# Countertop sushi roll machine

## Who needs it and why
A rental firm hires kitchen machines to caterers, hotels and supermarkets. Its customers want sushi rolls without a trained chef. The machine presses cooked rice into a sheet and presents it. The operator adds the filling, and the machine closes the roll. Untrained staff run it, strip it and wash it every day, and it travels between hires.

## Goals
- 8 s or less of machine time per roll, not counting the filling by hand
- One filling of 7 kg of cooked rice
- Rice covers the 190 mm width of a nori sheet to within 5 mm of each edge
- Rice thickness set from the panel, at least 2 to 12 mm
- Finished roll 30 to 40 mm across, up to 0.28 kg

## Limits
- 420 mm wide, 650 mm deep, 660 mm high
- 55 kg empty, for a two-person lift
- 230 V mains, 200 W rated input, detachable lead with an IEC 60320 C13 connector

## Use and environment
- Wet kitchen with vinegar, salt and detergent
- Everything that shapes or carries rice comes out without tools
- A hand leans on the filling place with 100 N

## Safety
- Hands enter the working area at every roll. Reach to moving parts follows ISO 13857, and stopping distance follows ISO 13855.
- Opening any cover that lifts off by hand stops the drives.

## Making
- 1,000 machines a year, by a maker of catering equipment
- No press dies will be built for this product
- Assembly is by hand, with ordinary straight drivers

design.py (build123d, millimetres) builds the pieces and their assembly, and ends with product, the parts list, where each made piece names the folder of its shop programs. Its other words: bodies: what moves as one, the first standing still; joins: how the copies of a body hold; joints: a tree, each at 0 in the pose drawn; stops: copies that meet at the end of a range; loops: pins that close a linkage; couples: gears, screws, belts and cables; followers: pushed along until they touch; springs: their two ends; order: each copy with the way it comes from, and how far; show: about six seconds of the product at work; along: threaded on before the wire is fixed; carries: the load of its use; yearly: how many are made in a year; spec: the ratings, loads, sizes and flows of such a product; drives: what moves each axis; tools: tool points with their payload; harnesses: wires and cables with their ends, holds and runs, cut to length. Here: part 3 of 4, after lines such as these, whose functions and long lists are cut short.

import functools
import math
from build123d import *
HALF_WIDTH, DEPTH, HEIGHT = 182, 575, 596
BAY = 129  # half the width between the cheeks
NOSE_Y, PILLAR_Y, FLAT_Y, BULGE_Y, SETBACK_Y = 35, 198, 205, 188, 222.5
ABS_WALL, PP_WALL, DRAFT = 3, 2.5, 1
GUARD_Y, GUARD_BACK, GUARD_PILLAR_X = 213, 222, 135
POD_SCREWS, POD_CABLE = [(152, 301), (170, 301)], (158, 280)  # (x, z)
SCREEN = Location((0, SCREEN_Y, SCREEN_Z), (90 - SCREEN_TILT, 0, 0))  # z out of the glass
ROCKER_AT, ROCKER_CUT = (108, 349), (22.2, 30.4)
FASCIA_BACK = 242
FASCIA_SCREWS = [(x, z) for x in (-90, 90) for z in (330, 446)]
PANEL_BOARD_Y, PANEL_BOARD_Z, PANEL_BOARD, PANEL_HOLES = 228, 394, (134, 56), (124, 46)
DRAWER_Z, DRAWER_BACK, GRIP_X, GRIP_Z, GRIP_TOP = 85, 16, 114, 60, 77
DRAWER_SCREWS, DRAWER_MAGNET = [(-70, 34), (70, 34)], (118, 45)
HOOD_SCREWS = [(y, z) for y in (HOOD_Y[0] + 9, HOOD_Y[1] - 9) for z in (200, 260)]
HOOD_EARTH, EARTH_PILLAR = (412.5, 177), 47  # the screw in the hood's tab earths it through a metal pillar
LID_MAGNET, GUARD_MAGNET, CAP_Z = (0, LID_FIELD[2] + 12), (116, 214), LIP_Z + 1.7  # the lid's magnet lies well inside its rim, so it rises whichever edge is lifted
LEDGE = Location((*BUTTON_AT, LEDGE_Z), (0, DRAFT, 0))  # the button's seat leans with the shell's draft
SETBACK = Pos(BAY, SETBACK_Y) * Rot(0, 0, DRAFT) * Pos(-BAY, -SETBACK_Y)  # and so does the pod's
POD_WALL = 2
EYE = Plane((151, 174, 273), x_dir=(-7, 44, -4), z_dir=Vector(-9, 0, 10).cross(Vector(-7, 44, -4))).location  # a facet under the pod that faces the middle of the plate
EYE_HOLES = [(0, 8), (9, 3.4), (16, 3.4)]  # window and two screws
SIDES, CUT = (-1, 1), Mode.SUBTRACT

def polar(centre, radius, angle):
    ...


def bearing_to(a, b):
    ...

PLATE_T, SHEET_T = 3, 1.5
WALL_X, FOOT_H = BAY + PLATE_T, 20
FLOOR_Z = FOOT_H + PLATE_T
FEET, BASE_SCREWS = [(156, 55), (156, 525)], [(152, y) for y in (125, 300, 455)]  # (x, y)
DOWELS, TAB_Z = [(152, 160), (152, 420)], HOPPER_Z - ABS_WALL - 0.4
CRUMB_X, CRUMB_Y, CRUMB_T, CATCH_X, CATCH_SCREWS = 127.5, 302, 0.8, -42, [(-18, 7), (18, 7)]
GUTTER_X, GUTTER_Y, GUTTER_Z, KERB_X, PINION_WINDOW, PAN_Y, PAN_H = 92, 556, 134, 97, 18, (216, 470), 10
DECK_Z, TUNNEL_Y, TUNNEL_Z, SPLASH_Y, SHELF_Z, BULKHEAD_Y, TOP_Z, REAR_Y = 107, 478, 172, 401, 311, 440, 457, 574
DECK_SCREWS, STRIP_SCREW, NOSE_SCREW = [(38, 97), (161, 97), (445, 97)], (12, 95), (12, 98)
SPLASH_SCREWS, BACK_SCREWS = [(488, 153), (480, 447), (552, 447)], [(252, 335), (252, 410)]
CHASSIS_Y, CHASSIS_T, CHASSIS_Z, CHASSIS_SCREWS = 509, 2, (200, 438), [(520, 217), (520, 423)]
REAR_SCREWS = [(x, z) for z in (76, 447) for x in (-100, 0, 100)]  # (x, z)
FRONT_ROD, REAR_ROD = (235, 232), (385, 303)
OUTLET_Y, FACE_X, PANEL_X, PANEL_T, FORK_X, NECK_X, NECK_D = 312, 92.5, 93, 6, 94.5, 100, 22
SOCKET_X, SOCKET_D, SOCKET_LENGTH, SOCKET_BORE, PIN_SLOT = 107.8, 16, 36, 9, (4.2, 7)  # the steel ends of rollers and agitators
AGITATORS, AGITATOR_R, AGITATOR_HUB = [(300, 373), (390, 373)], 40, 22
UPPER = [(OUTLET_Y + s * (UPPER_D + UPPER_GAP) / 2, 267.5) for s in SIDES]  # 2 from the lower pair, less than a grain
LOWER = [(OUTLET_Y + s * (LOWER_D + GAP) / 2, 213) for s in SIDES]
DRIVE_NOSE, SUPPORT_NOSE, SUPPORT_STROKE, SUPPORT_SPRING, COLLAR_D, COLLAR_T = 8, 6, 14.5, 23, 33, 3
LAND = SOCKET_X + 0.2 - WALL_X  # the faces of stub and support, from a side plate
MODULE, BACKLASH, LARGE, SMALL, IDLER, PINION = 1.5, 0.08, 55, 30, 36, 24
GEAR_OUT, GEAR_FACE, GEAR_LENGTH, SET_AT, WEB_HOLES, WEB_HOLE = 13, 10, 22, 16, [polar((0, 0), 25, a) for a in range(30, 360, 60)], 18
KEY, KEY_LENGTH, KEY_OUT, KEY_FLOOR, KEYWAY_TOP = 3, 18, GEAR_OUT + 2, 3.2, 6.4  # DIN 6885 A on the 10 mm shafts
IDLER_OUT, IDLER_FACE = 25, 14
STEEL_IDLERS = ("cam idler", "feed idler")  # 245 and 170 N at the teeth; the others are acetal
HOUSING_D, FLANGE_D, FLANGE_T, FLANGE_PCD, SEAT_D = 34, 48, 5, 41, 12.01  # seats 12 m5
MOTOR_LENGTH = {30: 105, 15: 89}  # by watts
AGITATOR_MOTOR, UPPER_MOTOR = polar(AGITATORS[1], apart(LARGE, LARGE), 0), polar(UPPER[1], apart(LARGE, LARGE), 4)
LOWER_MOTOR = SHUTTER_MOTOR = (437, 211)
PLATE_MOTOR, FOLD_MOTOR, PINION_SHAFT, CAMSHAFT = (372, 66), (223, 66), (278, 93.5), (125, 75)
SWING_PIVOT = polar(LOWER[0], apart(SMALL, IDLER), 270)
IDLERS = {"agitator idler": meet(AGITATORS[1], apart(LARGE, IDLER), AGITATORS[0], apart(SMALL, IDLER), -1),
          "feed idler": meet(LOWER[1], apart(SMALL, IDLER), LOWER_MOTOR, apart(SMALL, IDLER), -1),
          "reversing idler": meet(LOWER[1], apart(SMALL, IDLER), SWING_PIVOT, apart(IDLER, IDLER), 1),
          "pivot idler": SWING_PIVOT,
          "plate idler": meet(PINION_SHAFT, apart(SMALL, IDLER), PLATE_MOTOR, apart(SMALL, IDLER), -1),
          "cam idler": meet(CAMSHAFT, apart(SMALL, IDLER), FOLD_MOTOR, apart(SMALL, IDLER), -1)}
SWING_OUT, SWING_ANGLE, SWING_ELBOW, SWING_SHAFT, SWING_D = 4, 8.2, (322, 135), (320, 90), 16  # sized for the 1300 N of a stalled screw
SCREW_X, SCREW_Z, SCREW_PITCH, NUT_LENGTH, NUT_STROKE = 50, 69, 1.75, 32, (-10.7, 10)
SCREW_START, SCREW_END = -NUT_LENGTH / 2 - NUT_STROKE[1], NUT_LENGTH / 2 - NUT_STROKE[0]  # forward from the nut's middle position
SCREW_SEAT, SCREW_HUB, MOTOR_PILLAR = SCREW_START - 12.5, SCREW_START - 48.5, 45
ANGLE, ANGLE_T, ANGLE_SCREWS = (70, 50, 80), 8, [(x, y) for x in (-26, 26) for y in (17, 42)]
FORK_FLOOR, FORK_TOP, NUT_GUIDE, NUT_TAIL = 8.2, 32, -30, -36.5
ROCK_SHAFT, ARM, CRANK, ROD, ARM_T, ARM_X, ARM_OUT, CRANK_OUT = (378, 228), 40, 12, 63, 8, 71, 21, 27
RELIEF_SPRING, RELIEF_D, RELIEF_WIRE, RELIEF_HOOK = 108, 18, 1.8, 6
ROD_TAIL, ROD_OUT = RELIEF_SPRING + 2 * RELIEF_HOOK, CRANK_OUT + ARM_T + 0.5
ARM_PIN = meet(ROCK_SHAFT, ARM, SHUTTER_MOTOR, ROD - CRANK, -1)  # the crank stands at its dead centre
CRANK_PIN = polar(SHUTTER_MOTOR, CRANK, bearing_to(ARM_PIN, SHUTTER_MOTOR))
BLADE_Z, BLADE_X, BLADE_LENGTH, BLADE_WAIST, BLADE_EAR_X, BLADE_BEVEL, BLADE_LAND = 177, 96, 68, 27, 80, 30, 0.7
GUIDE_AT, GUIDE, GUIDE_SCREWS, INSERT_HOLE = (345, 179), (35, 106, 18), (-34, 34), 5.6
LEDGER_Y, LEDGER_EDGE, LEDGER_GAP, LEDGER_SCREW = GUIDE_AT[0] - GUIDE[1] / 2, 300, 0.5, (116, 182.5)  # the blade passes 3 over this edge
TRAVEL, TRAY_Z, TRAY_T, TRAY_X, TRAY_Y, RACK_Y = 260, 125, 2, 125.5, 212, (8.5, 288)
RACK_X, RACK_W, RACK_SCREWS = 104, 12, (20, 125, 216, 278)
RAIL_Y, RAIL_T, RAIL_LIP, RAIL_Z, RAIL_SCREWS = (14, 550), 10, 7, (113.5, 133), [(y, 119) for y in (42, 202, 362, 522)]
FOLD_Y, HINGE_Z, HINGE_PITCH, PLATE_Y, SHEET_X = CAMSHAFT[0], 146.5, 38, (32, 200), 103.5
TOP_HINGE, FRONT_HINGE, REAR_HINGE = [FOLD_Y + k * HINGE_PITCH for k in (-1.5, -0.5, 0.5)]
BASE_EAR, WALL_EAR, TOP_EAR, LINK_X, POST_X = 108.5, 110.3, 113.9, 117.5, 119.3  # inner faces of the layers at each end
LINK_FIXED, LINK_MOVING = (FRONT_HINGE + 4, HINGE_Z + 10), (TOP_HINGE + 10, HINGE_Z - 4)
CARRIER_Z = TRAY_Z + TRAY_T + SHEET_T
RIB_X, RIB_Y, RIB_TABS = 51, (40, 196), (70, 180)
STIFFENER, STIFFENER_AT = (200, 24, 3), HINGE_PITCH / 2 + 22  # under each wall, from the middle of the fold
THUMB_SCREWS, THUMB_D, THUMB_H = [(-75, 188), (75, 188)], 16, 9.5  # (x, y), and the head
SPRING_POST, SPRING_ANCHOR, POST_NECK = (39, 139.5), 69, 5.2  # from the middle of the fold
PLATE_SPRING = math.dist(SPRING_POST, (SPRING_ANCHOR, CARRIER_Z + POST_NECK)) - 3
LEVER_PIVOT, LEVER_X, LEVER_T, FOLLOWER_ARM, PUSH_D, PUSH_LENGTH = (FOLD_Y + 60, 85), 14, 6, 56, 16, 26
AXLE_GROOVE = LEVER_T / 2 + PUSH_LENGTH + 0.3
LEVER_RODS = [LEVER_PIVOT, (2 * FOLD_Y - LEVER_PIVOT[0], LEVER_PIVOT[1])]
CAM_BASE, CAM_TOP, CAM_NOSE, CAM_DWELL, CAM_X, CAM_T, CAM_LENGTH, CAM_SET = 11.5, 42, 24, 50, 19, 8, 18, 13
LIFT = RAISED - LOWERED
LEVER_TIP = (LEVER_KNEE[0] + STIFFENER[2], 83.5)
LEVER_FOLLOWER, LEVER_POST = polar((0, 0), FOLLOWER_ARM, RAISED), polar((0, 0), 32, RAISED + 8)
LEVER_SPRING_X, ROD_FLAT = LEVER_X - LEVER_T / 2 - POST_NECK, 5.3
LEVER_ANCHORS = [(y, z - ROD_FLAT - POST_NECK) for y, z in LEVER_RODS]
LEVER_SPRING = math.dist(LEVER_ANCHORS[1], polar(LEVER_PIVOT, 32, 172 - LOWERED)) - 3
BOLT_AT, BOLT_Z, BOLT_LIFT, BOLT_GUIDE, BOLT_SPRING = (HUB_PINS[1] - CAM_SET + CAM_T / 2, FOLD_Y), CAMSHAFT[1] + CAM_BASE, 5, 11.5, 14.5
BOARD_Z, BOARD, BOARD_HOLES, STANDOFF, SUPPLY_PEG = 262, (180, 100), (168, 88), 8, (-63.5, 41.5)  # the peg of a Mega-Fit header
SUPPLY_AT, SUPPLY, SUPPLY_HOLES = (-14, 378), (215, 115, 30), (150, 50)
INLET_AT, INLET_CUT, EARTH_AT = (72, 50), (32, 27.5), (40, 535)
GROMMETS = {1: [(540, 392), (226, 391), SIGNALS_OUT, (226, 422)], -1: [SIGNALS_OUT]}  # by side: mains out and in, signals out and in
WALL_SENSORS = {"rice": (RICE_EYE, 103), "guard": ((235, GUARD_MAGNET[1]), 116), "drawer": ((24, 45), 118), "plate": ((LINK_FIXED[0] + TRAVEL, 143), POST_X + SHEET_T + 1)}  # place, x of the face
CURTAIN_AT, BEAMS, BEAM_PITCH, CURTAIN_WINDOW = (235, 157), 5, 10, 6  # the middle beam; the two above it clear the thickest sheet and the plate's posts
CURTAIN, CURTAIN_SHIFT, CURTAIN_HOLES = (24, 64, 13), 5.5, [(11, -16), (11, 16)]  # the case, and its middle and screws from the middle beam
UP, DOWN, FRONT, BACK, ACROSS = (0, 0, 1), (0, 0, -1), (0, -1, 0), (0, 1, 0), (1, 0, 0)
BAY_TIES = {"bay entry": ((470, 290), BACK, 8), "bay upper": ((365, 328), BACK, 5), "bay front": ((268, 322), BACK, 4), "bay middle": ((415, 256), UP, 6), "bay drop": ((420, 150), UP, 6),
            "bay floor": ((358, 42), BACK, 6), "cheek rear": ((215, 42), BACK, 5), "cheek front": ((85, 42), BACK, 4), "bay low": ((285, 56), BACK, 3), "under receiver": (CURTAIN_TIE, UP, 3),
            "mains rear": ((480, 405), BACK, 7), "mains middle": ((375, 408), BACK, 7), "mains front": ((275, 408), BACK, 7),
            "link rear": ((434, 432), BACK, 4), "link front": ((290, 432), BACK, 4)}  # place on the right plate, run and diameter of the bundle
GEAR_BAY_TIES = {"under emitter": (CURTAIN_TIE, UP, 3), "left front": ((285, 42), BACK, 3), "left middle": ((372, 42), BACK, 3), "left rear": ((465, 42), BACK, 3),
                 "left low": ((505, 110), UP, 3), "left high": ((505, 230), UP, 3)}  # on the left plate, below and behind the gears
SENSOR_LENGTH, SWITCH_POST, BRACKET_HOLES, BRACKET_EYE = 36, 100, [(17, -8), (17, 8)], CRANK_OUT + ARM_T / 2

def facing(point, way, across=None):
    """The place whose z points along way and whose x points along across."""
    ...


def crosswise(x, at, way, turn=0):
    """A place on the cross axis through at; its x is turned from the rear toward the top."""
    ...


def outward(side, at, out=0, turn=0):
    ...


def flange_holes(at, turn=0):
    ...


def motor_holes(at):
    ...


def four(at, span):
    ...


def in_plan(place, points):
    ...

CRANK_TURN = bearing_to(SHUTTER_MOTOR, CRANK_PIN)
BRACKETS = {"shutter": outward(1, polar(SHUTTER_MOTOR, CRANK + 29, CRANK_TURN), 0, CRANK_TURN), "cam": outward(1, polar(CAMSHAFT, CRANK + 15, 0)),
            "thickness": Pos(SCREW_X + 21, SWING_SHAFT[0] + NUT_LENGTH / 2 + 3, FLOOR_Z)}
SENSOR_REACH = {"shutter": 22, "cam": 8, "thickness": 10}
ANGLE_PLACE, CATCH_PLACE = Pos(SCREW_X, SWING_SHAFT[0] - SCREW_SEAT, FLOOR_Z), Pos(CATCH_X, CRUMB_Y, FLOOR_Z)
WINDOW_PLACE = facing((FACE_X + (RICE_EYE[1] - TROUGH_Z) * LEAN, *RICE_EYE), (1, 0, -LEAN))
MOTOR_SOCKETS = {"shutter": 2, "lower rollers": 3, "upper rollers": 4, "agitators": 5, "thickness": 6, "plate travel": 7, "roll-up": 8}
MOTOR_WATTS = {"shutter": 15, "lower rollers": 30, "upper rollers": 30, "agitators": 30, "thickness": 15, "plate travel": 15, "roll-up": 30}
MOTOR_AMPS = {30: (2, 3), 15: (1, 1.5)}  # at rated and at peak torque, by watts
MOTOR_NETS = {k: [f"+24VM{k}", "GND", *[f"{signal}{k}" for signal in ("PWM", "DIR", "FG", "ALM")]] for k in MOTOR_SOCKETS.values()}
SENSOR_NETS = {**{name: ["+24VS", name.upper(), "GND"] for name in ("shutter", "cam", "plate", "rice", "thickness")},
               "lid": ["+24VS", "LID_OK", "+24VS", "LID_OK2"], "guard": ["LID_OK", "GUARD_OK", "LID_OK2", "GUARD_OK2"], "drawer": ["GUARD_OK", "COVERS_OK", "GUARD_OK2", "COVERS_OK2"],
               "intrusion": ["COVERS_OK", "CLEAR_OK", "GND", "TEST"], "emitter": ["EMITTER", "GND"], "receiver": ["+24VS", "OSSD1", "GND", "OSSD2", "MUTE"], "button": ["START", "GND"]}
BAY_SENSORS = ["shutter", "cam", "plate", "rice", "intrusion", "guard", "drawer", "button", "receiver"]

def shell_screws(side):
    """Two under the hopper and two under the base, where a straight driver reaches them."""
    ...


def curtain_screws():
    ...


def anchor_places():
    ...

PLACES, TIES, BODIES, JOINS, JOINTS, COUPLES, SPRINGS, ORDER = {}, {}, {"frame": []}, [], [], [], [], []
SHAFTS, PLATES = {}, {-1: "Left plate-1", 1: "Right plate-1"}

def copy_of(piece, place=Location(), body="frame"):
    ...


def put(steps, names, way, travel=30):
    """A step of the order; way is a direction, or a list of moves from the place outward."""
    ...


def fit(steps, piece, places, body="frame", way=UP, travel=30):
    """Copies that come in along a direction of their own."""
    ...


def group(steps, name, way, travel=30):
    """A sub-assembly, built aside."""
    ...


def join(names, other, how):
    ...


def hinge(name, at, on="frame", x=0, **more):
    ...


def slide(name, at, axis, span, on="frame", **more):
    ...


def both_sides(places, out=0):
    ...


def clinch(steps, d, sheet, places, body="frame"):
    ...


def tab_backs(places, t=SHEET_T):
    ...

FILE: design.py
def bolt_down(side):
    """Two dowels place a side plate; screws from under the base and lock nuts hold it."""
    dowels = fit(ORDER, "Dowel", [Pos(side * x, y, FOOT_H) for x, y in DOWELS], travel=12)
    join(join(dowels, "Base-1", "press"), PLATES[side], "press")
    fit(ORDER, "Screw M5x14", [facing((side * x, y, FOOT_H), DOWN) for x, y in BASE_SCREWS], travel=15)
    fit(ORDER, "Lock nut M5", [Pos(side * x, y, FLOOR_Z + PLATE_T) for x, y in BASE_SCREWS], travel=10)


def pinned(steps, piece, place, pin_at, shaft, body, travel=160):
    """A hub that slides onto its shaft, and the pin through both."""
    hub = fit(steps, piece, place, body, DOWN if piece == "Pinion" else UP, travel)
    join(join(fit(steps, "Hub pin", place * facing((-11, 0, pin_at), ACROSS), body), shaft, "press"), hub, "press")


def key(steps, place, shaft, body):
    join(fit(steps, "Key", place, body, ACROSS, 5), shaft, "press")


def set_screw(hub, at, body):
    fit(ORDER, "Set screw M4x5", hub * facing((KEY_FLOOR + KEY + 5, 0, at), ACROSS), body, travel=10)


def bearing_unit(place, shaft_body, on="frame", steps=ORDER):
    """A housing with its two bearings; returns the inner rings."""
    unit = group(steps, f"bearing unit {len(PLACES.get('Bearing housing', [])) + 1}", tuple(Plane(place).z_dir), 50)
    housing, inner = fit(unit, "Bearing housing", place, on), []
    for z in (-7, 1):
        inner.append(copy_of("Bearing inner ring", place * Pos(0, 0, z), shaft_body))
        put(unit, [join(copy_of("Bearing outer ring", place * Pos(0, 0, z), on), housing, "press"), inner[-1]], tuple(Plane(place).z_dir))  # a push fit between lip and ring
    join(fit(unit, "Circlip", place * Pos(0, 0, 9.05), on), housing, "snap")
    fit(steps, "Screw M3x8", [place * Pos(*p, FLANGE_T) for p in flange_holes((0, 0))], on)
    return inner


def clip(steps, groove, place, shaft, body="frame"):
    return join(fit(steps, f"E-clip {groove}", place, body, (-1, 0, 0), 14), shaft, "snap")


def gearmotor(steps, kind, place, turn, body, way):
    names = [copy_of(f"Gearmotor {kind}", place), copy_of(f"Gearmotor {kind} shaft", turn, body)]
    SHAFTS[body] = names[1]
    return put(steps, names, way, 45)


def wall_motor(kind, side, at, body, then):
    names = gearmotor(ORDER, kind, outward(side, at, -PLATE_T), outward(side, at, -PLATE_T, PHASE[body]), body, [(-side * 40, 0, 0), then])
    fit(ORDER, "Screw M4x10", [outward(side, p) for p in motor_holes(at)])
    return names


def stretched(steps, piece, start, end, bodies, way):
    name = put(steps, copy_of(piece, facing(start, Vector(end) - Vector(start)), bodies[0]), way)
    SPRINGS.append({"copy": name, "from": [bodies[0], tuple(start)], "to": [bodies[1], tuple(end)]})
    return name


def idler_studs(piece, *bodies):
    studs = fit(ORDER, piece, [outward(-1, IDLERS[body]) for body in bodies])
    fit(ORDER, "Screw M6x12", [crosswise(-BAY, IDLERS[body], 1) for body in bodies])
    return dict(zip(bodies, studs))


def tie_mounts(steps, on, normal, spots):
    """spots: name: (place, the way the bundle runs, its diameter)."""
    for name, (at, along, d) in spots.items():
        mount = join(fit(steps, "Tie mount", facing(at, normal, along), travel=10), on, "glue")
        TIES[name] = {"tie": mount, "at": tuple(Vector(at) + Vector(normal) * (4.2 + d / 2)), "along": along}

# Gear trains: body, axis, teeth, the body that it meshes with, and where its set screw should point.
TRAINS = [("upper rollers", UPPER[1], LARGE, None, 90), ("upper front roller", UPPER[0], LARGE, "upper rollers", 150), ("upper motor", UPPER_MOTOR, LARGE, "upper rollers", 0),
          ("agitators", AGITATORS[1], LARGE, None, 90), ("agitator motor", AGITATOR_MOTOR, LARGE, "agitators", 90),
          ("agitator idler", IDLERS["agitator idler"], IDLER, "agitators", 0), ("front agitator", AGITATORS[0], SMALL, "agitator idler", 180),
          ("lower rollers", LOWER[1], SMALL, None, 300), ("feed idler", IDLERS["feed idler"], IDLER, "lower rollers", 0), ("lower motor", LOWER_MOTOR, SMALL, "feed idler", 0),
          ("reversing idler", IDLERS["reversing idler"], IDLER, "lower rollers", 0), ("pivot idler", SWING_PIVOT, IDLER, "reversing idler", 0), ("lower front roller", LOWER[0], SMALL, "pivot idler", 180),
          ("pinion shaft", PINION_SHAFT, SMALL, None, 90), ("plate idler", IDLERS["plate idler"], IDLER, "pinion shaft", 0), ("plate motor", PLATE_MOTOR, SMALL, "plate idler", 20),
          ("roll-up", CAMSHAFT, SMALL, None, 90), ("cam idler", IDLERS["cam idler"], IDLER, "roll-up", 0), ("roll-up motor", FOLD_MOTOR, SMALL, "cam idler", 110)]
AXES, TEETH, PHASE = {t[0]: t[1] for t in TRAINS}, {t[0]: t[2] for t in TRAINS}, {"shutter": CRANK_TURN + 90}
for name, at, count, mate, aim in TRAINS:
    line = bearing_to(AXES[mate], at) if mate else 0
    turn = line + 180 + ((line - PHASE[mate]) * TEETH[mate] - 180) / count if mate else aim
    PHASE[name] = turn + round((aim - turn) * count / 360) * 360 / count

# Every set screw and shoulder screw, and the screws of studs, rods and motors, take food-grade thread locker, which is no join here

# Base and left plate
put(ORDER, copy_of("Base"), UP)
put(ORDER, copy_of("Left plate"), UP, 80)
bolt_down(-1)
STUDS = idler_studs("Slim stud", "plate idler") | idler_studs("Idler stud", "cam idler")
tie_mounts(ORDER, "Base-1", UP, {"rear floor": ((-5, 505, FLOOR_Z), BACK, 7), "middle floor": ((-5, 420, FLOOR_Z), BACK, 6), "front floor": ((-5, 335, FLOOR_Z), BACK, 4),
                                "rear right floor": ((90, 485, FLOOR_Z), BACK, 3), "right floor": ((112, 400, FLOOR_Z), BACK, 3)})
fit(ORDER, "Magnetic catch", CATCH_PLACE)  # it also stops the drawer flush with the cheeks
fit(ORDER, "Screw M3x6", [CATCH_PLACE * Pos(*p, 3) for p in CATCH_SCREWS])
MOTORS = {"roll-up": wall_motor("30 W 100", -1, FOLD_MOTOR, "roll-up motor", (0, 0, 430)), "plate travel": wall_motor("15 W 20", -1, PLATE_MOTOR, "plate motor", (0, 0, 430))}

# Camshaft, pinion shaft and rocking shaft are pinned on the bench and stand in the left plate; the right plate slides over their ends
CROSS_SHAFTS = {"roll-up": [*[("Cam", crosswise(s * CAM_X, CAMSHAFT, s, 90), CAM_SET) for s in (1, -1)], ("Bolt cam", crosswise(BOLT_AT[0] - CAM_T / 2, CAMSHAFT, 1, 90), CAM_SET)],
                "pinion shaft": [("Pinion", crosswise(s * (RACK_X + GEAR_FACE / 2), PINION_SHAFT, -s, 90), SET_AT) for s in (1, -1)]}
for body, hubs in CROSS_SHAFTS.items():
    rings, unit = bearing_unit(outward(-1, AXES[body], 0, 180), body), group(ORDER, f"{body} unit", ACROSS, 60)
    SHAFTS[body] = fit(unit, "Cross shaft", crosswise(0, AXES[body], 1, 90), body)
    for hub in hubs:
        pinned(unit, *hub, SHAFTS[body], body)
    seals = fit(unit, "V-ring", [outward(s, AXES[body], -9) * Rot(180, 0, 0) for s in SIDES], body, DOWN, 55)
    join(rings + seals, SHAFTS[body], "press")  # the seals are stretched on
ARM_TURN = bearing_to(ROCK_SHAFT, ARM_PIN) + 90
join(fit(ORDER, "Bush 10", outward(-1, ROCK_SHAFT)), PLATES[-1], "press")
unit = group(ORDER, "rocking shaft", ACROSS)
fit(unit, "Rock shaft", crosswise(0, ROCK_SHAFT, 1, ARM_TURN), "rocking shaft")
for s in SIDES:  # both arms slide on from the right
    pinned(unit, "Shutter arm", crosswise(s * (ARM_X + ARM_T / 2) - ARM_T / 2, ROCK_SHAFT, 1, ARM_TURN), ARM_T / 2, "Rock shaft-1", "rocking shaft", 260)
    fit(unit, "Shoulder screw", crosswise(s * (ARM_X + ARM_T), ARM_PIN, s), "rocking shaft")
put(ORDER, copy_of("Right plate"), ACROSS, 60)
bolt_down(1)
for body in CROSS_SHAFTS:
    join(bearing_unit(outward(1, AXES[body], 0, 180), body), SHAFTS[body], "press")
    join(fit(ORDER, "Shaft ring", both_sides([AXES[body]], 9.03), body), SHAFTS[body], "snap")
join(fit(ORDER, "Bush 10", outward(1, ROCK_SHAFT), travel=40), PLATES[1], "press")
for s in SIDES:
    clip(ORDER, 8, outward(s, ROCK_SHAFT, 1.12, 270), "Rock shaft-1", "rocking shaft")
for place in [Pos(s * x, y, FOOT_H) for s in SIDES for x, y in FEET]:
    put(ORDER, [copy_of("Foot stud", place), copy_of("Foot", place)], DOWN)
    fit(ORDER, "Nut M8", place * Pos(0, 0, 2 * PLATE_T))
tie_mounts(ORDER, PLATES[1], ACROSS, {name: ((WALL_X, *at), along, d) for name, (at, along, d) in BAY_TIES.items()})

# Lifter: two crossed levers, each with its push-up rollers
lifter = group(ORDER, "lifter", UP, 120)
for k, (end, s) in enumerate((("front", 1), ("rear", -1))):
    half = Pos(0, FOLD_Y) * Rot(0, 0, 180 * k) * Pos(0, -FOLD_Y)
    place, body = half * crosswise(LEVER_X, LEVER_PIVOT, -1, 180 + LIFT), f"{end} lever"
    unit = group(lifter, body, (s, 0, 0), 280)
    lever = fit(unit, "Lift lever", place, body)
    hub = join(fit(unit, "Lever hub", place, body, DOWN), lever, "press")
    join(fit(unit, "Hub ring", place * Pos(0, 0, LEVER_T / 2 + 0.1), body), hub, "snap")
    join(fit(unit, "Bush 12", [place * Rot(a, 0, 0) * Pos(0, 0, 10) for a in (0, 180)], body), hub, "press")
    join(fit(unit, "Bush 6", place * Pos(*LEVER_TIP, -LEVER_T / 2), body), lever, "press")
    axle = fit(unit, "Push axle", place * Pos(*LEVER_TIP), f"{end} push roller", travel=40)
    for tip in [place * Pos(*LEVER_TIP) * Rot(a, 0, 0) for a in (0, 180)]:
        fit(unit, "Push roller", tip * Pos(0, 0, LEVER_T / 2 + 0.15), f"{end} push roller")  # it may also turn on the axle
        clip(unit, 5, tip * Pos(0, 0, AXLE_GROOVE + 0.02), axle, f"{end} push roller")
    seat = place * Pos(*LEVER_FOLLOWER, -LEVER_T / 2) * Rot(180, 0, 0)
    put(unit, [copy_of("Follower stud", seat, body), copy_of("Follower ring", seat, f"{end} follower")], (s, 0, 0))
    fit(unit, "Spring post", place * Pos(*LEVER_POST, LEVER_T / 2), body)
    rod = fit(unit, "Lever rod", half * crosswise(0, LEVER_PIVOT, 1, 270), way=DOWN, travel=140)
    fit(unit, "Spring post", half * facing((-LEVER_SPRING_X, LEVER_PIVOT[0], LEVER_PIVOT[1] - ROD_FLAT), DOWN))
    for x in (LEVER_X - 12.22, LEVER_X + 11.12):
        clip(unit, 9, half * crosswise(x, LEVER_PIVOT, 1, 180), rod)
    hinge(body, LEVER_RODS[k], x=s * LEVER_X, axis=(-s, 0, 0), range=[0, round(LIFT, 1)])
    hinge(f"{end} push roller", tuple((place * Pos(*LEVER_TIP)).position)[1:], body, s * LEVER_X)
    hinge(f"{end} follower", tuple(seat.position)[1:], body, s * (CAM_X + CAM_T / 2))
for k, (end, s) in enumerate((("front", 1), ("rear", -1))):
    post = tuple(PLACES["Spring post"][2 * k].position)[1:]
    ends = [(s * LEVER_SPRING_X, *polar(LEVER_ANCHORS[1 - k], r, bearing_to(LEVER_ANCHORS[1 - k], post))) for r in (1.5, 1.5 + LEVER_SPRING)]
    stretched(lifter, "Lever spring", *ends, ("frame", f"{end} lever"), DOWN)
fit(ORDER, "Screw M5x10", both_sides(LEVER_RODS))

# Home sensors
SENSORS = {}
for name, place in BRACKETS.items():
    fit(ORDER, "Sensor bracket", place)
    fit(ORDER, "Screw M3x6", [place * Pos(*p, PLATE_T) for p in BRACKET_HOLES])
    SENSORS[name] = fit(ORDER, "Inductive sensor", place * facing((-SENSOR_REACH[name], 0, BRACKET_EYE), ACROSS))
    fit(ORDER, "Sensor nut", place * facing((PLATE_T, 0, BRACKET_EYE), ACROSS))

# Thickness drive
unit, middle = group(ORDER, "thickness drive", [(0, 10, 0), (0, 0, 70), (0, 300, 0)]), facing((SCREW_X, SWING_SHAFT[0], SCREW_Z), FRONT, ACROSS)
seat, face = middle * Pos(0, 0, SCREW_SEAT), middle * Pos(0, 0, SCREW_SEAT - ANGLE_T - MOTOR_PILLAR)
fit(unit, "Motor bracket", ANGLE_PLACE)
join(bearing_unit(seat, "thickness", steps=unit), fit(unit, "Lead screw", middle, "thickness", DOWN, 90), "press")
join(fit(unit, "Shaft ring", seat * Pos(0, 0, 9.03), "thickness", travel=70), "Lead screw-1", "snap")
motor = group(unit, "thickness motor", BACK, 40)
MOTORS["thickness"] = gearmotor(motor, "15 W 50", face, face, "thickness", BACK)
key(motor, face * Pos(0, 0, KEY_OUT + PLATE_T), SHAFTS["thickness"], "thickness")
fit(motor, "Pillar", [face * Pos(*p) for p in motor_holes((0, 0))])
fit(unit, "Screw M4x16", [seat * Pos(*p) for p in motor_holes((0, 0))])
fit(unit, "Fork nut", middle, "nut", travel=55)
clip(unit, 9, middle * Pos(0, 0, SCREW_END + 0.02), "Lead screw-1", "thickness")
fit(unit, "Guide screw", seat * Pos(0, NUT_GUIDE), travel=80)
fit(ORDER, "Screw M5x10", [facing((*p, FOOT_H), DOWN) for p in in_plan(ANGLE_PLACE, ANGLE_SCREWS)])
fit(ORDER, "Swing shaft", crosswise(0, SWING_SHAFT, 1), "swing", travel=280)
for s in SIDES:
    unit = group(ORDER, "left swing link" if s < 0 else "right swing link", (s, 0, 0), 50)
    arm = fit(unit, "Swing link", crosswise(s * (WALL_X + 2.5) - PLATE_T / 2, SWING_PIVOT, 1), "swing")
    join(fit(unit, "Bush 12", crosswise(s * (WALL_X + 1), SWING_PIVOT, -s), "swing"), arm, "press")
STUDS |= idler_studs("Slim stud", "pivot idler")
fit(ORDER, "Pivot stud", outward(1, SWING_PIVOT))
fit(ORDER, "Screw M6x12", crosswise(BAY, SWING_PIVOT, -1))
fit(ORDER, "Screw M5x10", both_sides([SWING_SHAFT], SWING_OUT), "swing")
fit(ORDER, "Earth screw", facing((*EARTH_AT, FOOT_H), DOWN, ACROSS), travel=18)
fit(ORDER, "Earth lock washer", Pos(*EARTH_AT, FLOOR_Z))
for rise in (0.8, 6):  # the lugs lie between the two nuts
    fit(ORDER, "Earth nut", Pos(*EARTH_AT, FLOOR_Z + rise))
join(fit(ORDER, "Mains inlet", facing((INLET_AT[0], REAR_Y, INLET_AT[1]), BACK, UP), travel=40), "Base-1", "snap")

# Deck, rails and tray. Food-grade silicone seals the edges and corners of deck, gutters and splash wall; the beads are left undrawn
unit = group(ORDER, "deck", [(0, 0, 22), (0, -580, 0)])
clinch(unit, 3, put(unit, copy_of("Deck"), UP), [*tab_backs(DECK_SCREWS), facing((NOSE_SCREW[0], 1 + 2 * SHEET_T, NOSE_SCREW[1]), BACK)])
fit(unit, "Bolt guide", Pos(*BOLT_AT, DECK_Z - SHEET_T), way=DOWN)
fit(unit, "Post nut", Pos(*BOLT_AT, DECK_Z))
stretched(unit, "Bolt spring", (*BOLT_AT, BOLT_Z + 2.5 + BOLT_SPRING), (*BOLT_AT, BOLT_Z + 2.5), ("frame", "tray bolt"), DOWN)
clip(unit, 5, Pos(*BOLT_AT, DECK_Z - SHEET_T + BOLT_GUIDE + 0.22), fit(unit, "Tray bolt", Pos(*BOLT_AT, BOLT_Z), "tray bolt", DOWN, 45), "tray bolt")
fit(ORDER, "Screw M3x6", both_sides(DECK_SCREWS))
unit = group(ORDER, "tray and rails", [(0, 0, 5), (0, -560, 0)])
clinch(unit, 4, put(unit, copy_of("Slide tray", body="plate travel"), UP), [facing((*p, TRAY_Z), DOWN) for p in THUMB_SCREWS], "plate travel")
fit(unit, "Rack", [Pos(s * RACK_X, 0) for s in SIDES], "plate travel", DOWN)
fit(unit, "Tapping screw 2.9", [Pos(s * RACK_X, y, TRAY_Z + TRAY_T) for s in SIDES for y in RACK_SCREWS], "plate travel")
fit(unit, "Rail", [Location((s * BAY, sum(RAIL_Y) / 2, RAIL_SCREWS[0][1]), (0, 0, 90 - 90 * s)) for s in SIDES], way=ACROSS)
fit(ORDER, "Screw M4x12", both_sides(RAIL_SCREWS))
unit = group(ORDER, "front strip", FRONT, 40)
clinch(unit, 3, put(unit, copy_of("Front strip"), UP), tab_backs([STRIP_SCREW]))
join(fit(unit, "Buffer", [facing((s * RACK_X, 1 + SHEET_T, 117), FRONT) for s in SIDES], way=DOWN), "Front strip-1", "glue")
fit(ORDER, "Screw M3x6", [*both_sides([STRIP_SCREW]), facing((NOSE_SCREW[0], 1, NOSE_SCREW[1]), FRONT)])

# Blade guides
for s in SIDES:
    unit = group(ORDER, "left blade guide" if s < 0 else "right blade guide", FRONT, 200)
    guide = fit(unit, "Blade guide", Location((s * BAY, *GUIDE_AT), (0, 0, 90 - 90 * s)))
    join(fit(unit, "Insert", facing((s * LEDGER_SCREW[0], LEDGER_Y, LEDGER_SCREW[1]), FRONT)), guide, "press")  # set with heat; its knurl melts in and is left undrawn
fit(ORDER, "Tapping screw 4.2", both_sides([(GUIDE_AT[0] + y, GUIDE_AT[1]) for y in GUIDE_SCREWS]))
STUDS |= idler_studs("Idler stud", "agitator idler", "feed idler", "reversing idler")

# Splash wall and the motors behind it
unit = group(ORDER, "splash wall", BACK, 180)
clinch(unit, 3, put(unit, copy_of("Splash wall"), UP), [*tab_backs(SPLASH_SCREWS[:1]), *[facing((x, REAR_Y - SHEET_T, z), FRONT) for x, z in REAR_SCREWS[3:]]])
for place in tab_backs(SPLASH_SCREWS[1:]):
    join(put(unit, copy_of("Clinch nut M3", place), [tuple(Plane(place).z_dir * 6), (0, 0, -30), (0, 120, 0)]), "Splash wall-1", "press")
fit(unit, "Switch post", Pos(*LID_MAGNET, TOP_Z))
fit(unit, "Post nut", facing((*LID_MAGNET, TOP_Z - SHEET_T), DOWN, ACROSS))
join(fit(unit, "Buffer", [facing((s * 70, TUNNEL_Y, TRAY_Z + 1), BACK) for s in SIDES], way=DOWN), "Splash wall-1", "glue")
tie_mounts(unit, "Splash wall-1", UP, {"tunnel": ((8, 468, TUNNEL_Z + SHEET_T), BACK, 8)})
tie_mounts(unit, "Splash wall-1", BACK, {"wall": ((8, SPLASH_Y + SHEET_T, 228), UP, 6), "bulkhead": ((8, BULKHEAD_Y + SHEET_T, 328), UP, 4)})
tie_mounts(unit, "Splash wall-1", DOWN, {"roof": ((35, CHASSIS_Y, TOP_Z - SHEET_T), BACK, 3)})
fit(ORDER, "Screw M3x6", both_sides(SPLASH_SCREWS))
tie_mounts(ORDER, "Deck-1", (-1, 0, 0), {"gutter": ((GUTTER_X, 528, 121), UP, 6)})
MOTORS |= {"lower rollers": wall_motor("30 W 50", -1, LOWER_MOTOR, "lower motor", (0, 180, 0)), "upper rollers": wall_motor("30 W 100", -1, UPPER_MOTOR, "upper motor", (0, 180, 0)),
           "agitators": wall_motor("30 W 100", -1, AGITATOR_MOTOR, "agitator motor", (0, 180, 0)), "shutter": wall_motor("15 W 20", 1, SHUTTER_MOTOR, "shutter", (0, 180, 0))}
for body, at in (("shutter", SHUTTER_MOTOR), ("roll-up", CAMSHAFT)):  # the second crank is the cams' home flag
    key(ORDER, outward(1, at, KEY_OUT, PHASE[body]), SHAFTS[body], body)
    fit(ORDER, "Crank", outward(1, at, CRANK_OUT, PHASE[body]), body)
    set_screw(PLACES["Crank"][-1], ARM_T / 2, body)
pinned(ORDER, "Shutter arm", outward(1, ROCK_SHAFT, ARM_OUT, ARM_TURN), ARM_T / 2, "Rock shaft-1", "rocking shaft", 30)

# Drive stubs on the left, sprung supports on the right
FOOD_SHAFTS = ["lower rollers", "lower front roller", "upper rollers", "upper front roller", "front agitator", "agitators"]
for body in FOOD_SHAFTS:
    on, out, turn = ("swing", SWING_OUT, 90) if body == "lower front roller" else ("frame", 0, 0)
    rings, place = bearing_unit(outward(-1, AXES[body], out, turn), body, on), outward(-1, AXES[body], out, PHASE[body])
    unit = group(ORDER, f"stub of {body}", ACROSS, 50)
    stub = SHAFTS[body] = fit(unit, "Drive stub", place, body)
    join(fit(unit, "Drive pin", place * facing((-SOCKET_D / 2, 0, LAND - 4), ACROSS), body), stub, "press")
    join(fit(unit, "V-ring", place * Pos(0, 0, -9) * Rot(180, 0, 0), body, DOWN, 55), stub, "press")  # stretched on
    join(rings, stub, "press")
    join(fit(ORDER, "Shaft ring", place * Pos(0, 0, 9.03), body), stub, "snap")
    place, support = outward(1, AXES[body], out, turn), f"support of {body}"
    unit = group(ORDER, support, ACROSS, 40)
    fit(unit, "Support sleeve", place, on)
    spring = fit(unit, "Support spring", place * Pos(0, 0, -1), on, DOWN)
    clip(unit, 5, place * Pos(0, 0, 25.02), fit(unit, "Support plunger", place, support, DOWN, 40), support)
    fit(ORDER, "Screw M3x8", [place * Pos(*p, FLANGE_T) for p in flange_holes((0, 0))], on)
    SPRINGS.append({"copy": spring, "from": [on, tuple((place * Pos(0, 0, SUPPORT_SPRING - 1)).position)], "to": [support, tuple((place * Pos(0, 0, -1)).position)]})
fit(ORDER, "Cross rod", [crosswise(0, FRONT_ROD, 1, 180), crosswise(0, REAR_ROD, 1, 150)], way=ACROSS, travel=30)
fit(ORDER, "Screw M5x10", both_sides([FRONT_ROD, REAR_ROD]))

# Shutter rod: its spring shuts the blade with 30 N, and with 55 N at most on anything that holds it open
unit, place = group(ORDER, "shutter rod", ACROSS), outward(1, ARM_PIN, ROD_OUT, CRANK_TURN)
fit(unit, "Shutter rod", place, "shutter rod")
fit(unit, "Spring post", place * facing((-ROD_TAIL, 0, 0), DOWN), "shutter rod")
fit(ORDER, "Shoulder screw", outward(1, CRANK_PIN, CRANK_OUT + ARM_T), "shutter")
for k in (1, 2, 3):  # the spring hooks round the innermost
    fit(ORDER, "Spacer", place * Pos(0, 0, -2.1 * k), "rocking shaft", FRONT, 12)
fit(ORDER, "Long shoulder screw", outward(1, ARM_PIN, ARM_OUT + ARM_T), "rocking shaft")
stretched(ORDER, "Relief spring", *[(place * Pos(-RELIEF_HOOK - x, 0, -POST_NECK)).position for x in (RELIEF_SPRING, 0)], ("shutter rod", "rocking shaft"), tuple(-Plane(place).y_dir))

# Gears: the upper rollers' teeth lie next to the plate, the others' outside their hubs
GEARS = {}
for body, at, count, mate, aim in sorted(TRAINS, key=lambda t: t[2] == IDLER):
    if count == IDLER:
        place = outward(-1, at, IDLER_OUT, PHASE[body])
        if body in STEEL_IDLERS:
            unit = group(ORDER, body, (-1, 0, 0))
            GEARS[body] = fit(unit, "Steel idler", place, body)
            join(fit(unit, "Idler bush", place * Pos(0, 0, 1), body), GEARS[body], "press")
        else:
            GEARS[body] = fit(ORDER, "Idler gear", place, body)
        clip(ORDER, 8, outward(-1, at, IDLER_OUT + IDLER_FACE + 0.22), STUDS[body])
    else:
        place = outward(-1, at, GEAR_OUT, PHASE[body]) if body.startswith("upper") else crosswise(-WALL_X - GEAR_OUT - GEAR_LENGTH, at, 1, PHASE[body])
        shift = Pos(-SWING_OUT * (body == "lower front roller"), 0)
        key(ORDER, shift * outward(-1, at, KEY_OUT, PHASE[body]), SHAFTS[body], body)
        GEARS[body] = put(ORDER, copy_of("Upper gear" if body.startswith("upper") else "Large gear" if count == LARGE else "Small gear", shift * place, body), (-1, 0, 0))
        set_screw(shift * place, SET_AT, body)

# Electrics
for name, (at, x) in WALL_SENSORS.items():
    SENSORS[name] = fit(ORDER, {"rice": "Rice sensor", "plate": "Inductive sensor"}.get(name, "Cover switch"), crosswise(x, at, 1), travel=35)
    fit(ORDER, "Sensor nut", outward(1, at))
SENSORS["lid"] = fit(ORDER, "Cover switch", facing((*LID_MAGNET, TOP_Z + SWITCH_POST + 22), DOWN), way=DOWN)
fit(ORDER, "Sensor nut", Pos(*LID_MAGNET, TOP_Z + SWITCH_POST))
for s, name in zip(SIDES, ("emitter", "receiver")):  # neutral-curing food-grade silicone seals each window in its slot; the beads are left undrawn
    SENSORS[name] = fit(ORDER, f"Light curtain {name}", outward(s, CURTAIN_AT), travel=45)
fit(ORDER, "Screw M4x16", both_sides(curtain_screws(), CURTAIN[2]))
for s, places in GROMMETS.items():
    join(fit(ORDER, "Grommet", [outward(s, at) for at in places]), PLATES[s], "snap")
tie_mounts(ORDER, PLATES[-1], (-1, 0, 0), {name: ((-WALL_X, *at), along, d) for name, (at, along, d) in GEAR_BAY_TIES.items()})
unit = group(ORDER, "electrical chassis", BACK, 80)
SUPPLY_PLACE, BOARD_PLACE = facing((SUPPLY_AT[0], CHASSIS_Y, SUPPLY_AT[1]), BACK, ACROSS), facing((0, CHASSIS_Y + STANDOFF, BOARD_Z), BACK, (-1, 0, 0))
clinch(unit, 4, put(unit, copy_of("Chassis"), UP), tab_backs(CHASSIS_SCREWS, CHASSIS_T))
join(fit(unit, "Standoff", [BOARD_PLACE * Pos(*p, -STANDOFF - CHASSIS_T) for p in four((0, 0), BOARD_HOLES)], way=DOWN), "Chassis-1", "press")  # clinched
join(fit(unit, "Board rest", BOARD_PLACE * Pos(0, -38, -STANDOFF) * Rot(180, 0, 0), way=DOWN), "Chassis-1", "glue")  # behind the motor sockets
fit(unit, "Power supply", SUPPLY_PLACE)
fit(unit, "Screw M4x6", [facing((x, CHASSIS_Y - CHASSIS_T, z), FRONT) for x, z in four(SUPPLY_AT, SUPPLY_HOLES)])
fit(unit, "Control board", BOARD_PLACE)
fit(unit, "Screw M3x6", [BOARD_PLACE * Pos(*p, 1.6) for p in four((0, 0), BOARD_HOLES)])
fit(ORDER, "Screw M4x8", both_sides(CHASSIS_SCREWS))
tie_mounts(ORDER, "Right plate-1", (-1, 0, 0), {"mains low": ((BAY, 557, 201), UP, 6), "mains high": ((BAY, 557, 345), UP, 6)})
unit = group(ORDER, "control panel", FRONT, 60)
ROCKER_PLACE, PANEL_PLACE = facing((ROCKER_AT[0], FLAT_Y, ROCKER_AT[1]), FRONT, UP), facing((0, PANEL_BOARD_Y, PANEL_BOARD_Z), BACK, (-1, 0, 0))
put(unit, copy_of("Fascia"), UP)
join(fit(unit, "Touchscreen", SCREEN * Pos(0, 0, -ABS_WALL), way=DOWN, travel=40), "Fascia-1", "glue")  # foam tape and silicone caulk
put(unit, [join(copy_of("Rocker housing", ROCKER_PLACE), "Fascia-1", "snap"), copy_of("Rocker", ROCKER_PLACE * Location((0, 0, 1.1), (0, 8, 0)), "power rocker")], FRONT)
fit(unit, "Operation board", PANEL_PLACE)
fit(unit, "Tapping screw 2.9", [PANEL_PLACE * Pos(*p, 1.6) for p in four((0, 0), PANEL_HOLES)])
unit = group(ORDER, "fascia plate", [(0, 4, 0), (0, 0, 160)])
clinch(unit, 3, put(unit, copy_of("Fascia plate"), UP), tab_backs(BACK_SCREWS))
fit(ORDER, "Screw M3x6", both_sides(BACK_SCREWS))
fit(ORDER, "Tapping screw 4.2", [facing((x, FASCIA_BACK + SHEET_T, z), BACK) for x, z in FASCIA_SCREWS])

# Shells and rear panel
fit(ORDER, "Earth pillar", outward(1, HOOD_EARTH))
put(ORDER, copy_of("Left shell"), (-1, 0, 0), 60)
unit = group(ORDER, "right side", ACROSS, 60)
put(unit, copy_of("Right shell"), UP)
put(unit, [copy_of("Button body", LEDGE), copy_of("Button dome", LEDGE, "start button")], tuple(Plane(LEDGE).z_dir), 60)
put(unit, copy_of("Button nut", LEDGE * Pos(0, 0, -ABS_WALL) * Rot(180, 0, 0)), tuple(-Plane(LEDGE).z_dir), 90)
hood = group(unit, "hood", ACROSS)
clinch(hood, 3, put(hood, copy_of("Hood flange"), ACROSS), [crosswise(HALF_WIDTH + SHEET_T, p, 1) for p in HOOD_SCREWS])
put(hood, join(copy_of("Side hood"), "Hood flange-1", "weld"), ACROSS)  # TIG
fit(unit, "Screw M3x6", [crosswise(HALF_WIDTH - ABS_WALL, p, -1) for p in HOOD_SCREWS])
pod = group(unit, "sensor pod", FRONT, 40)
fit(pod, "Sensor pod", SETBACK)
put(pod, copy_of("Intrusion sensor", SETBACK * EYE * Pos(0, 0, -POD_WALL)), [tuple(Plane(SETBACK * EYE).z_dir * -2.1), (0, 70, 0)])
fit(pod, "Screw M3x6", [SETBACK * EYE * Pos(x, 0) for x, _ in EYE_HOLES[1:]])
fit(unit, "Tapping screw 2.9", [SETBACK * facing((x, SETBACK_Y + ABS_WALL, z), BACK) for x, z in POD_SCREWS])
fit(ORDER, "Screw M4x8", shell_screws(-1) + shell_screws(1))
fit(ORDER, "Screw M3x10", crosswise(HALF_WIDTH + SHEET_T, HOOD_EARTH, 1))
put(ORDER, copy_of("Rear panel"), BACK)
fit(ORDER, "Screw M3x6", [facing((x, DEPTH, z), BACK) for x, z in REAR_SCREWS])

# The food parts go in and out by hand. The blade hooks onto the arms' pins with its edge tipped up, and is laid down on the guides
put(ORDER, copy_of("Shutter blade", Pos(0, ARM_PIN[0], BLADE_Z), "blade"), [(0, -3, -7.4), (0, -200, 0)])
ORDER[-1]["turn"] = {"at": (0, *ARM_PIN), "axis": ACROSS, "angle": -22}
put(ORDER, copy_of("Ledger bar"), [(0, 0, 7), (0, -90, 0)])
fit(ORDER, "Thumb screw", [facing((s * LEDGER_SCREW[0], LEDGER_Y - SHEET_T, LEDGER_SCREW[1]), FRONT) for s in SIDES])

# Rollers and agitators: one hand holds the support back by its collar, the other slides the shaft left onto its drive pin
SHIFT = (DRIVE_NOSE + 0.2, 0, 0)
for body, (piece, out, moves) in zip(FOOD_SHAFTS, (("Rear roller", 0, [(0, -28, 30), (0, 0, 45), (0, 30, 15), (0, 0, 200)]), ("Front roller", SWING_OUT, [(0, -18, 0), (0, -18, -16), (0, -90, 0)]),
                                                   ("Upper roller", 0, [(0, -8, 0), (0, 0, 240)]), ("Upper roller", 0, [(0, -10, 5), (0, -90, 0)]))):
    unit = group(ORDER, f"roller of {body}", [SHIFT, *moves])
    ORDER[-1]["aside"] = {name: (SUPPORT_STROKE, 0, 0) for name in BODIES[f"support of {body}"]}
    drum = fit(unit, piece, crosswise(0, AXES[body], 1, PHASE[body]), body)
    join(fit(unit, "Roller socket", [crosswise(s * (SOCKET_X + out), AXES[body], s, PHASE[body]) for s in SIDES], body, travel=40), drum, "press")
put(ORDER, [copy_of("Side panel", crosswise(x, (0, 0), 1)) for x in (-PANEL_X - PANEL_T, PANEL_X)], UP, 290)
unit = group(ORDER, "supply hopper", UP, 170)
put(unit, copy_of("Supply hopper"), UP)
join(fit(unit, "Rice window", WINDOW_PLACE * Rot(180, 0, 0), way=DOWN), "Supply hopper-1", "weld")  # ultrasonic
for body, piece in (("front agitator", "Paddle agitator"), ("agitators", "Spike agitator")):
    place, unit = crosswise(0, AXES[body], 1, PHASE[body]), group(ORDER, piece.lower(), [SHIFT, (0, 0, 140)])
    ORDER[-1]["aside"] = {name: (SUPPORT_STROKE, 0, 0) for name in BODIES[f"support of {body}"]}
    core = fit(unit, "Agitator core", place, body)
    join(fit(unit, piece, place, body), core, "overmould")
put(ORDER, join(copy_of("Agitator retainer"), "Supply hopper-1", "rests"), UP, 90)

# Forming plate
unit = group(ORDER, "forming plate", [(0, 0, 26), (0, -70, 0), (0, 0, 60)])
put(unit, copy_of("Plate carrier", body="plate travel"), UP)
ribs = join(fit(unit, "Plate rib", [Pos(s * (RIB_X + SHEET_T / 2), 0) for s in SIDES], "plate travel"), "Plate carrier-1", "weld")  # TIG
join(["Plate carrier-1", *ribs], put(unit, copy_of("Base segment", body="plate travel"), UP), "weld")
join(fit(unit, "Spring anchor", [Pos(*p, CARRIER_Z) for p in anchor_places()], "plate travel"), "Plate carrier-1", "weld")  # their tips locate the plate on the tray

for body, piece, y, w in (("front wall", "Front segment", FRONT_HINGE, -1), ("rear wall", "Rear segment", REAR_HINGE, 1)):
    wall, post, anchor = group(unit, body, UP), (FOLD_Y + w * SPRING_POST[0], SPRING_POST[1]), (FOLD_Y + w * SPRING_ANCHOR, CARRIER_Z + POST_NECK)
    strip = put(wall, copy_of(piece, body=body), UP)
    join(fit(wall, "Wall stiffener", Pos(0, FOLD_Y + w * STIFFENER_AT, HINGE_Z - STIFFENER[2]), body, DOWN), strip, "weld")  # laser, all round
    join(fit(wall, "Spring anchor", [crosswise(s * WALL_EAR, post, -s) for s in SIDES], body), strip, "weld")
    join(fit(unit, "Short rivet", [crosswise(s * (WALL_EAR + SHEET_T + 0.1), (y, HINGE_Z), s) for s in SIDES], "plate travel", travel=5), "Base segment-1", "stake")
    for s in SIDES:
        stretched(unit, "Plate spring", *[(s * (WALL_EAR - POST_NECK), *polar(anchor, r, bearing_to(anchor, post))) for r in (1.5, 1.5 + PLATE_SPRING)], ("plate travel", body), [(-s * 12, 0, 0), (0, w * 80, 0)])
put(unit, copy_of("Top segment", body="top"), UP)
fit(unit, "Spacer", [crosswise(s * (WALL_EAR + SHEET_T + 0.05), (TOP_HINGE, HINGE_Z), s, 90) for s in SIDES], "front wall", ACROSS, 10)
join(fit(unit, "Long rivet", [crosswise(s * (TOP_EAR + SHEET_T + 0.1), (TOP_HINGE, HINGE_Z), s) for s in SIDES], "front wall"), "Front segment-1", "stake")
for s, body in zip(SIDES, ("left link", "right link")):
    fit(unit, "Spacer", crosswise(s * (TOP_EAR + SHEET_T + 0.05), LINK_MOVING, s), "top")
    put(unit, copy_of("Fold link", crosswise(s * LINK_X, LINK_MOVING, s, bearing_to(LINK_MOVING, LINK_FIXED)), body), UP)
    join(fit(unit, "Long rivet", crosswise(s * (LINK_X + SHEET_T + 0.1), LINK_MOVING, s), "top"), "Top segment-1", "stake")
    join(fit(unit, "Short rivet", crosswise(s * (LINK_X - 0.1), LINK_FIXED, -s), "plate travel"), "Plate carrier-1", "stake")
put(ORDER, [copy_of("Thumb screw", Pos(*p, CARRIER_Z), "plate travel") for p in THUMB_SCREWS], [(0, 0, 6.5), (0, 24, 0), (0, 0, 30), (0, -80, 0)])

# Drip pan, guards, hopper and lid
put(ORDER, join(copy_of("Drip pan"), "Deck-1", "rests"), [(0, 0, 44), (0, -480, 0)])
unit = group(ORDER, "front guard", FRONT, 80)
put(unit, join(copy_of("Front guard"), "Cross rod-1", "snap"), UP)
join(fit(unit, "Magnet", facing((GUARD_MAGNET[0], GUARD_BACK - 3, GUARD_MAGNET[1]), BACK)), "Front guard-1", "glue")
unit = group(ORDER, "crumb drawer", FRONT, CRUMB_Y)
put(unit, copy_of("Lower guard", body="drawer"), UP)
join(fit(unit, "Magnet", facing((DRAWER_MAGNET[0], DRAWER_BACK - 3, DRAWER_MAGNET[1]), BACK), "drawer"), "Lower guard-1", "glue")
put(unit, copy_of("Crumb tray", body="drawer"), BACK)
fit(unit, "Tapping screw 2.9", [facing((x, DRAWER_BACK + CRUMB_T, z), BACK) for x, z in DRAWER_SCREWS], "drawer")
put(ORDER, copy_of("Rice hopper"), UP, 140)
unit = group(ORDER, "lid", UP)
put(unit, join(copy_of("Lid"), "Rice hopper-1", "rests"), UP)
fit(unit, "Magnet", facing((*LID_MAGNET, HEIGHT - PP_WALL), DOWN))
join(fit(unit, "Magnet cap", Pos(*LID_MAGNET, CAP_Z), way=DOWN), "Lid-1", "weld")  # ultrasonic
JOINS += [["Rice hopper-1", "Left shell-1", "rests"], ["Rice hopper-1", "Right shell-1", "rests"], ["Supply hopper-1", "Splash wall-1", "rests"], ["Supply hopper-1", "Fascia plate-1", "rests"],
          *[[f"Side panel-{k}", seat, "rests"] for k in (1, 2) for seat in (f"Blade guide-{k}", "Cross rod-2")]]

# Joints
hinge("thickness", (SWING_SHAFT[0], SCREW_Z), x=SCREW_X, axis=BACK, range=[round(-v * 360 / SCREW_PITCH) for v in NUT_STROKE[::-1]])
slide("nut", (SCREW_X, SWING_SHAFT[0], SCREW_Z), BACK, NUT_STROKE)
hinge("swing", SWING_PIVOT, range=[-SWING_ANGLE, SWING_ANGLE])
for body, at, count, mate, aim in TRAINS:
    hinge(body, at, "swing" if body == "lower front roller" else "frame", -WALL_X - (IDLER_OUT + IDLER_FACE / 2) * (count == IDLER))
    if mate:
        COUPLES.append({"follows": body, "drive": mate, "ratio": -TEETH[mate] / count, "between": [GEARS[body], GEARS[mate]]})
for body in FOOD_SHAFTS:
    slide(f"support of {body}", (WALL_X, *AXES[body]), ACROSS, [0, SUPPORT_STROKE], "swing" if body == "lower front roller" else "frame")
hinge("shutter", SHUTTER_MOTOR, x=WALL_X)
hinge("shutter rod", CRANK_PIN, "shutter", WALL_X + ROD_OUT + PLATE_T / 2)
hinge("rocking shaft", ROCK_SHAFT, range=[-40, 0])
slide("blade", (0, ARM_PIN[0], BLADE_Z), FRONT, [0, 26])
slide("plate travel", (0, FOLD_Y, TRAY_Z), BACK, [0, TRAVEL])
slide("tray bolt", (*BOLT_AT, DECK_Z), UP, [0, BOLT_LIFT])
hinge("front wall", (FRONT_HINGE, HINGE_Z), "plate travel", axis=(-1, 0, 0), range=[0, 90])
hinge("top", (TOP_HINGE, HINGE_Z), "front wall", axis=(-1, 0, 0), range=[0, 90])
hinge("rear wall", (REAR_HINGE, HINGE_Z), "plate travel", range=[0, 90])
for s, body in zip(SIDES, ("left link", "right link")):
    hinge(body, LINK_FIXED, "plate travel", s * LINK_X)
slide("drawer", (0, 0, FLOOR_Z), FRONT, [0, CRUMB_Y], loose=True)
slide("start button", tuple(LEDGE.position), tuple(-Plane(LEDGE).z_dir), [0, 2.5])
hinge("power rocker", (FLAT_Y - 1.1, ROCKER_AT[1]), x=ROCKER_AT[0], range=[0, 16])


# ---- Wiring
# Mains, 230 V 1 A: fused inlet, two-pole rocker, supply. Earth: inlet, stud in the base, supply; the hood has it through its pillar.
# +24V, 14.6 A: supply to the control board. Agitators, both roller pairs and the plate run at once: 7 A at rated torque, 10.5 A at peak.
# +24VM, through the 16 A contacts of K1 and K2 in series, feeds the driver inside each motor through a plug-in fuse of its own (3 A slow for 30 W, 2 A slow for 15 W).
# +24VS, fused 1 A, feeds the sensors and the 5 V converter (1 A: both boards and the screen).
# Stop circuit, two channels, each of which cuts the drives without the controller:
#   the first contacts of the lid, guard and drawer switches feed the intrusion sensor, whose output switches the return of both relays' coils;
#   the second contacts feed the emitter of the light curtain across the outlet, whose receiver feeds the coil of K1 from OSSD1 and that of K2 from OSSD2.
# Before each start the controller trips the intrusion sensor by its test input and tries the relays in turn. It locks out if that fails or if the channels disagree, and waits for the start button after a stop.
# The curtain's three lower beams are muted only while the plate passes them; the two upper ones are never muted.
# The intrusion sensor's field takes in the whole plate and the outlet's mouth; each of its zones is taught to end just short of the machine and of the fold's sweep.
# Each driver takes PWM and DIR and returns its Hall pulses FG and ALM. The motors have no brakes, and the only fan is inside the supply.
def end(copy, by, at, out, row=ACROSS, pins=None):
    """A cable's end on a bought unit, from places in the unit's own coordinates."""
    piece, number = copy.rsplit("-", 1)
    place = PLACES[piece][int(number) - 1]
    point = lambda p: [round(v, 3) for v in (place * Pos(*p)).position]
    way = lambda p: [round(a - b, 3) for a, b in zip(point(p), place.position)]
    return {"on": copy, "by": by, "at": point(at), "out": way(out), "row": way(row), **({"pins": {k: point(p) for k, p in pins.items()}} if pins else {})}


def socket(number):
    return {"board": "Control board-1", "ref": f"J{number}", "after": "@electrical chassis", "keyed": "numbered sleeve"}


def motor_ends(*axes):
    plugs = {axis: end(MOTORS[axis][0], "JST XH 6", (0, 0, -MOTOR_LENGTH[int(MOTORS[axis][0].split()[1])] - 3), DOWN) | {"keyed": "numbered sleeve"} for axis in axes}
    return plugs | {f"J{MOTOR_SOCKETS[axis]}": socket(MOTOR_SOCKETS[axis]) for axis in axes}


def motor_wires(*axes):
    kinds = lambda amps: [("AWG22 red", amps), ("AWG22 black", amps), *[(f"AWG26 {colour}", 0.01) for colour in ("white", "green", "yellow", "violet")]]
    return [[net, f"J{MOTOR_SOCKETS[axis]}.{k}", f"{axis}.{k}", *kind] for axis in axes for k, (net, kind) in enumerate(zip(MOTOR_NETS[MOTOR_SOCKETS[axis]], kinds(MOTOR_AMPS[MOTOR_WATTS[axis]][0])), 1)]


def sensor_ends(*names):
    return {f"{name} sensor": end(SENSORS[name], "lead", (0, 0, SENSOR_LENGTH), UP) for name in names}


def curtain_end(name, side):
    return {f"{name} sensor": end(SENSORS[name], "lead", (CURTAIN_SHIFT, -side * CURTAIN[1] / 2, CURTAIN[2] / 2), (0, -side, 0))}


def sensor_wires(plug, *names):
    leads = [(net, f"{name} sensor.{k + 1}", ("brown", "black", "blue", "white", "grey")[k]) for name in names for k, net in enumerate(SENSOR_NETS[name])]
    return [[net, f"{plug}.{k}", pin, f"AWG26 {colour}", 0.02] for k, (net, pin, colour) in enumerate(leads, 1)]


def harness(name, after, ends, runs, wires, **breakouts):
    named = {stop for run in runs for stop in (run["via"] if isinstance(run, dict) else run) if isinstance(stop, str)}
    holds = {k: tie for k, tie in TIES.items() if k in named} | {k: {"at": at, "along": along} for k, (at, along) in breakouts.items()}
    return {"name": name, "after": after, "ends": ends, "holds": holds, "runs": runs, "wires": wires}


def covered(cover, *via):
    return {"via": list(via), "cover": cover}


def terminal(k):
    return (SUPPLY[0] / 2 - 8.5, -49.75 + 9.5 * k, 19.5)


UPPER_AXES, LOWER_AXES = list(MOTOR_SOCKETS)[:4], list(MOTOR_SOCKETS)[4:]
POD_PLUG = {"by": "JST SM 4", "at": (165, 280, 305), "row": UP}
HARNESSES = [
    harness("Lower motor loom", "@thickness drive", motor_ends(*LOWER_AXES) | sensor_ends("thickness") | {"J10": socket(10)},
            [["J6", 65, "top"], ["J7", 60, "top"], ["J8", 65, "top"], ["J10", 70, "top"], covered("spiral", "top", 100, "foot"),
             ["foot", 100, (5, 544, 68), (36, 538, 68), "thickness"], ["foot", 150, (20, 522, 48), "rear right floor", 92, "right floor", 85, (116, 345, 48), "thickness sensor"],
             covered("spiral", "foot", 85, "rear floor", 90, "middle floor"), ["middle floor", 85, (-10, 385, 55), "plate travel"], ["middle floor", 88, "front floor", 135, (-3, 302, 48), (4, 245, 62), "roll-up"]],
            motor_wires(*LOWER_AXES) + sensor_wires("J10", "thickness"), top=((-42, 545, 182), DOWN), foot=((-10, 542, 92), DOWN)),
    harness("Upper motor loom", MOTORS["shutter"][0], motor_ends(*UPPER_AXES),
            [["J2", 55, "fan"], ["J3", 47, "fan"], ["J4", 47, "fan"], ["J5", 55, "fan"], covered("spiral", "fan", 95, (12, 520, 172), "tunnel"),
             ["tunnel", 65, (0, 445, 200), "lower rollers"], ["tunnel", 65, (16, 445, 200), "shutter"], ["tunnel", 100, (8, 420, 188), "wall", 80, (2, 428, 266), "upper rollers"],
             ["wall", 120, (10, 425, 262), (8, 449, 300), "bulkhead", 75, (2, 465, 366), "agitators"]],
            motor_wires(*UPPER_AXES), fan=((16, 545, 194), DOWN)),
    harness("Sensor loom", "@electrical chassis",
            {"J9": socket(9) | {"fitted_in_place": True}, **sensor_ends("shutter", "cam", "plate", "rice", "guard", "drawer"), **curtain_end("receiver", 1),
             "intrusion sensor": POD_PLUG | {"out": BACK, "mates": "Pod lead.plug", "after": "@right side"},
             "button sensor": end("Button body-1", "spade 2.8", (0, 0, -27), DOWN, pins={"1": (-4, 0, -27), "2": (4, 0, -27)})},
            [covered("braid", "J9", 160, (92, 543, 270), (120, 532, 272), (138, 530, 272), (149, 510, 278), "bay entry"), ["bay entry", 100, (152, 495, 282), (162, 505, 252), "shutter sensor"],
             covered("braid", "bay entry", 120, "bay upper"), ["bay upper", 70, (154, 325, 324), "rice sensor"], ["bay upper", 125, (165, 335, 345), (170, 320, 312), "intrusion sensor"],
             ["bay upper", 105, (139, 312, 337), "bay front", 145, (146, 238, 300), (166, 236, 235), "guard sensor"], covered("braid", "bay entry", 75, "bay middle", 110, "bay drop"),
             ["bay drop", 95, (150, 412, 125), (170, 385, 137), "plate sensor"], covered("braid", "bay drop", 155, (139, 418, 65), "bay floor", 148, "cheek rear", 135, "cheek front"),
             ["bay floor", 78, "bay low", 76, (138, 252, 67), "under receiver", 23, "receiver sensor"],
             ["cheek rear", 60, (155, 192, 62), "cam sensor"], ["cheek front", 85, (145, 62, 48), (168, 35, 47), "drawer sensor"], ["cheek front", 130, (145, 62, 62), (168, 62, 58), (162, 46, 54), "button sensor"]],
            sensor_wires("J9", *BAY_SENSORS)),
    harness("Emitter lead", "@electrical chassis", {"J14": socket(14), **curtain_end("emitter", -1)},
            [covered("sleeve", "J14", 140, (-90, 540, 275), (-120, 531, 275), (-138, 529, 274), (-146, 512, 258), "left high", 123, "left low", 95, (-138, 497, 56), "left rear", 95, "left middle", 89, "left front",
                     90, (-138, 260, 48), (-138, 244, 70), "under emitter"), ["under emitter", 23, "emitter sensor"]], sensor_wires("J14", "emitter")),
    harness("Pod lead", "@sensor pod", {"plug": POD_PLUG | {"out": FRONT, "mates": "Sensor loom.intrusion sensor"}, "intrusion sensor": end("Intrusion sensor-1", "lead", (20, 0, -6), ACROSS, BACK)},
            [["intrusion sensor", 90, (158, 224, 280), (163, 245, 295), "plug"]], sensor_wires("plug", "intrusion")),
    harness("Lid switch lead", SENSORS["lid"], sensor_ends("lid") | {"J11": socket(11) | {"fitted_in_place": True}},
            [["lid sensor", 180, (*LID_MAGNET, 500), (*LID_MAGNET, 440), (16, 486, 430), (34, 490, 445), "roof", 190, (36, 544, 445), (42, 553, 400), (48, 550, 325), "J11"]], sensor_wires("J11", "lid")),
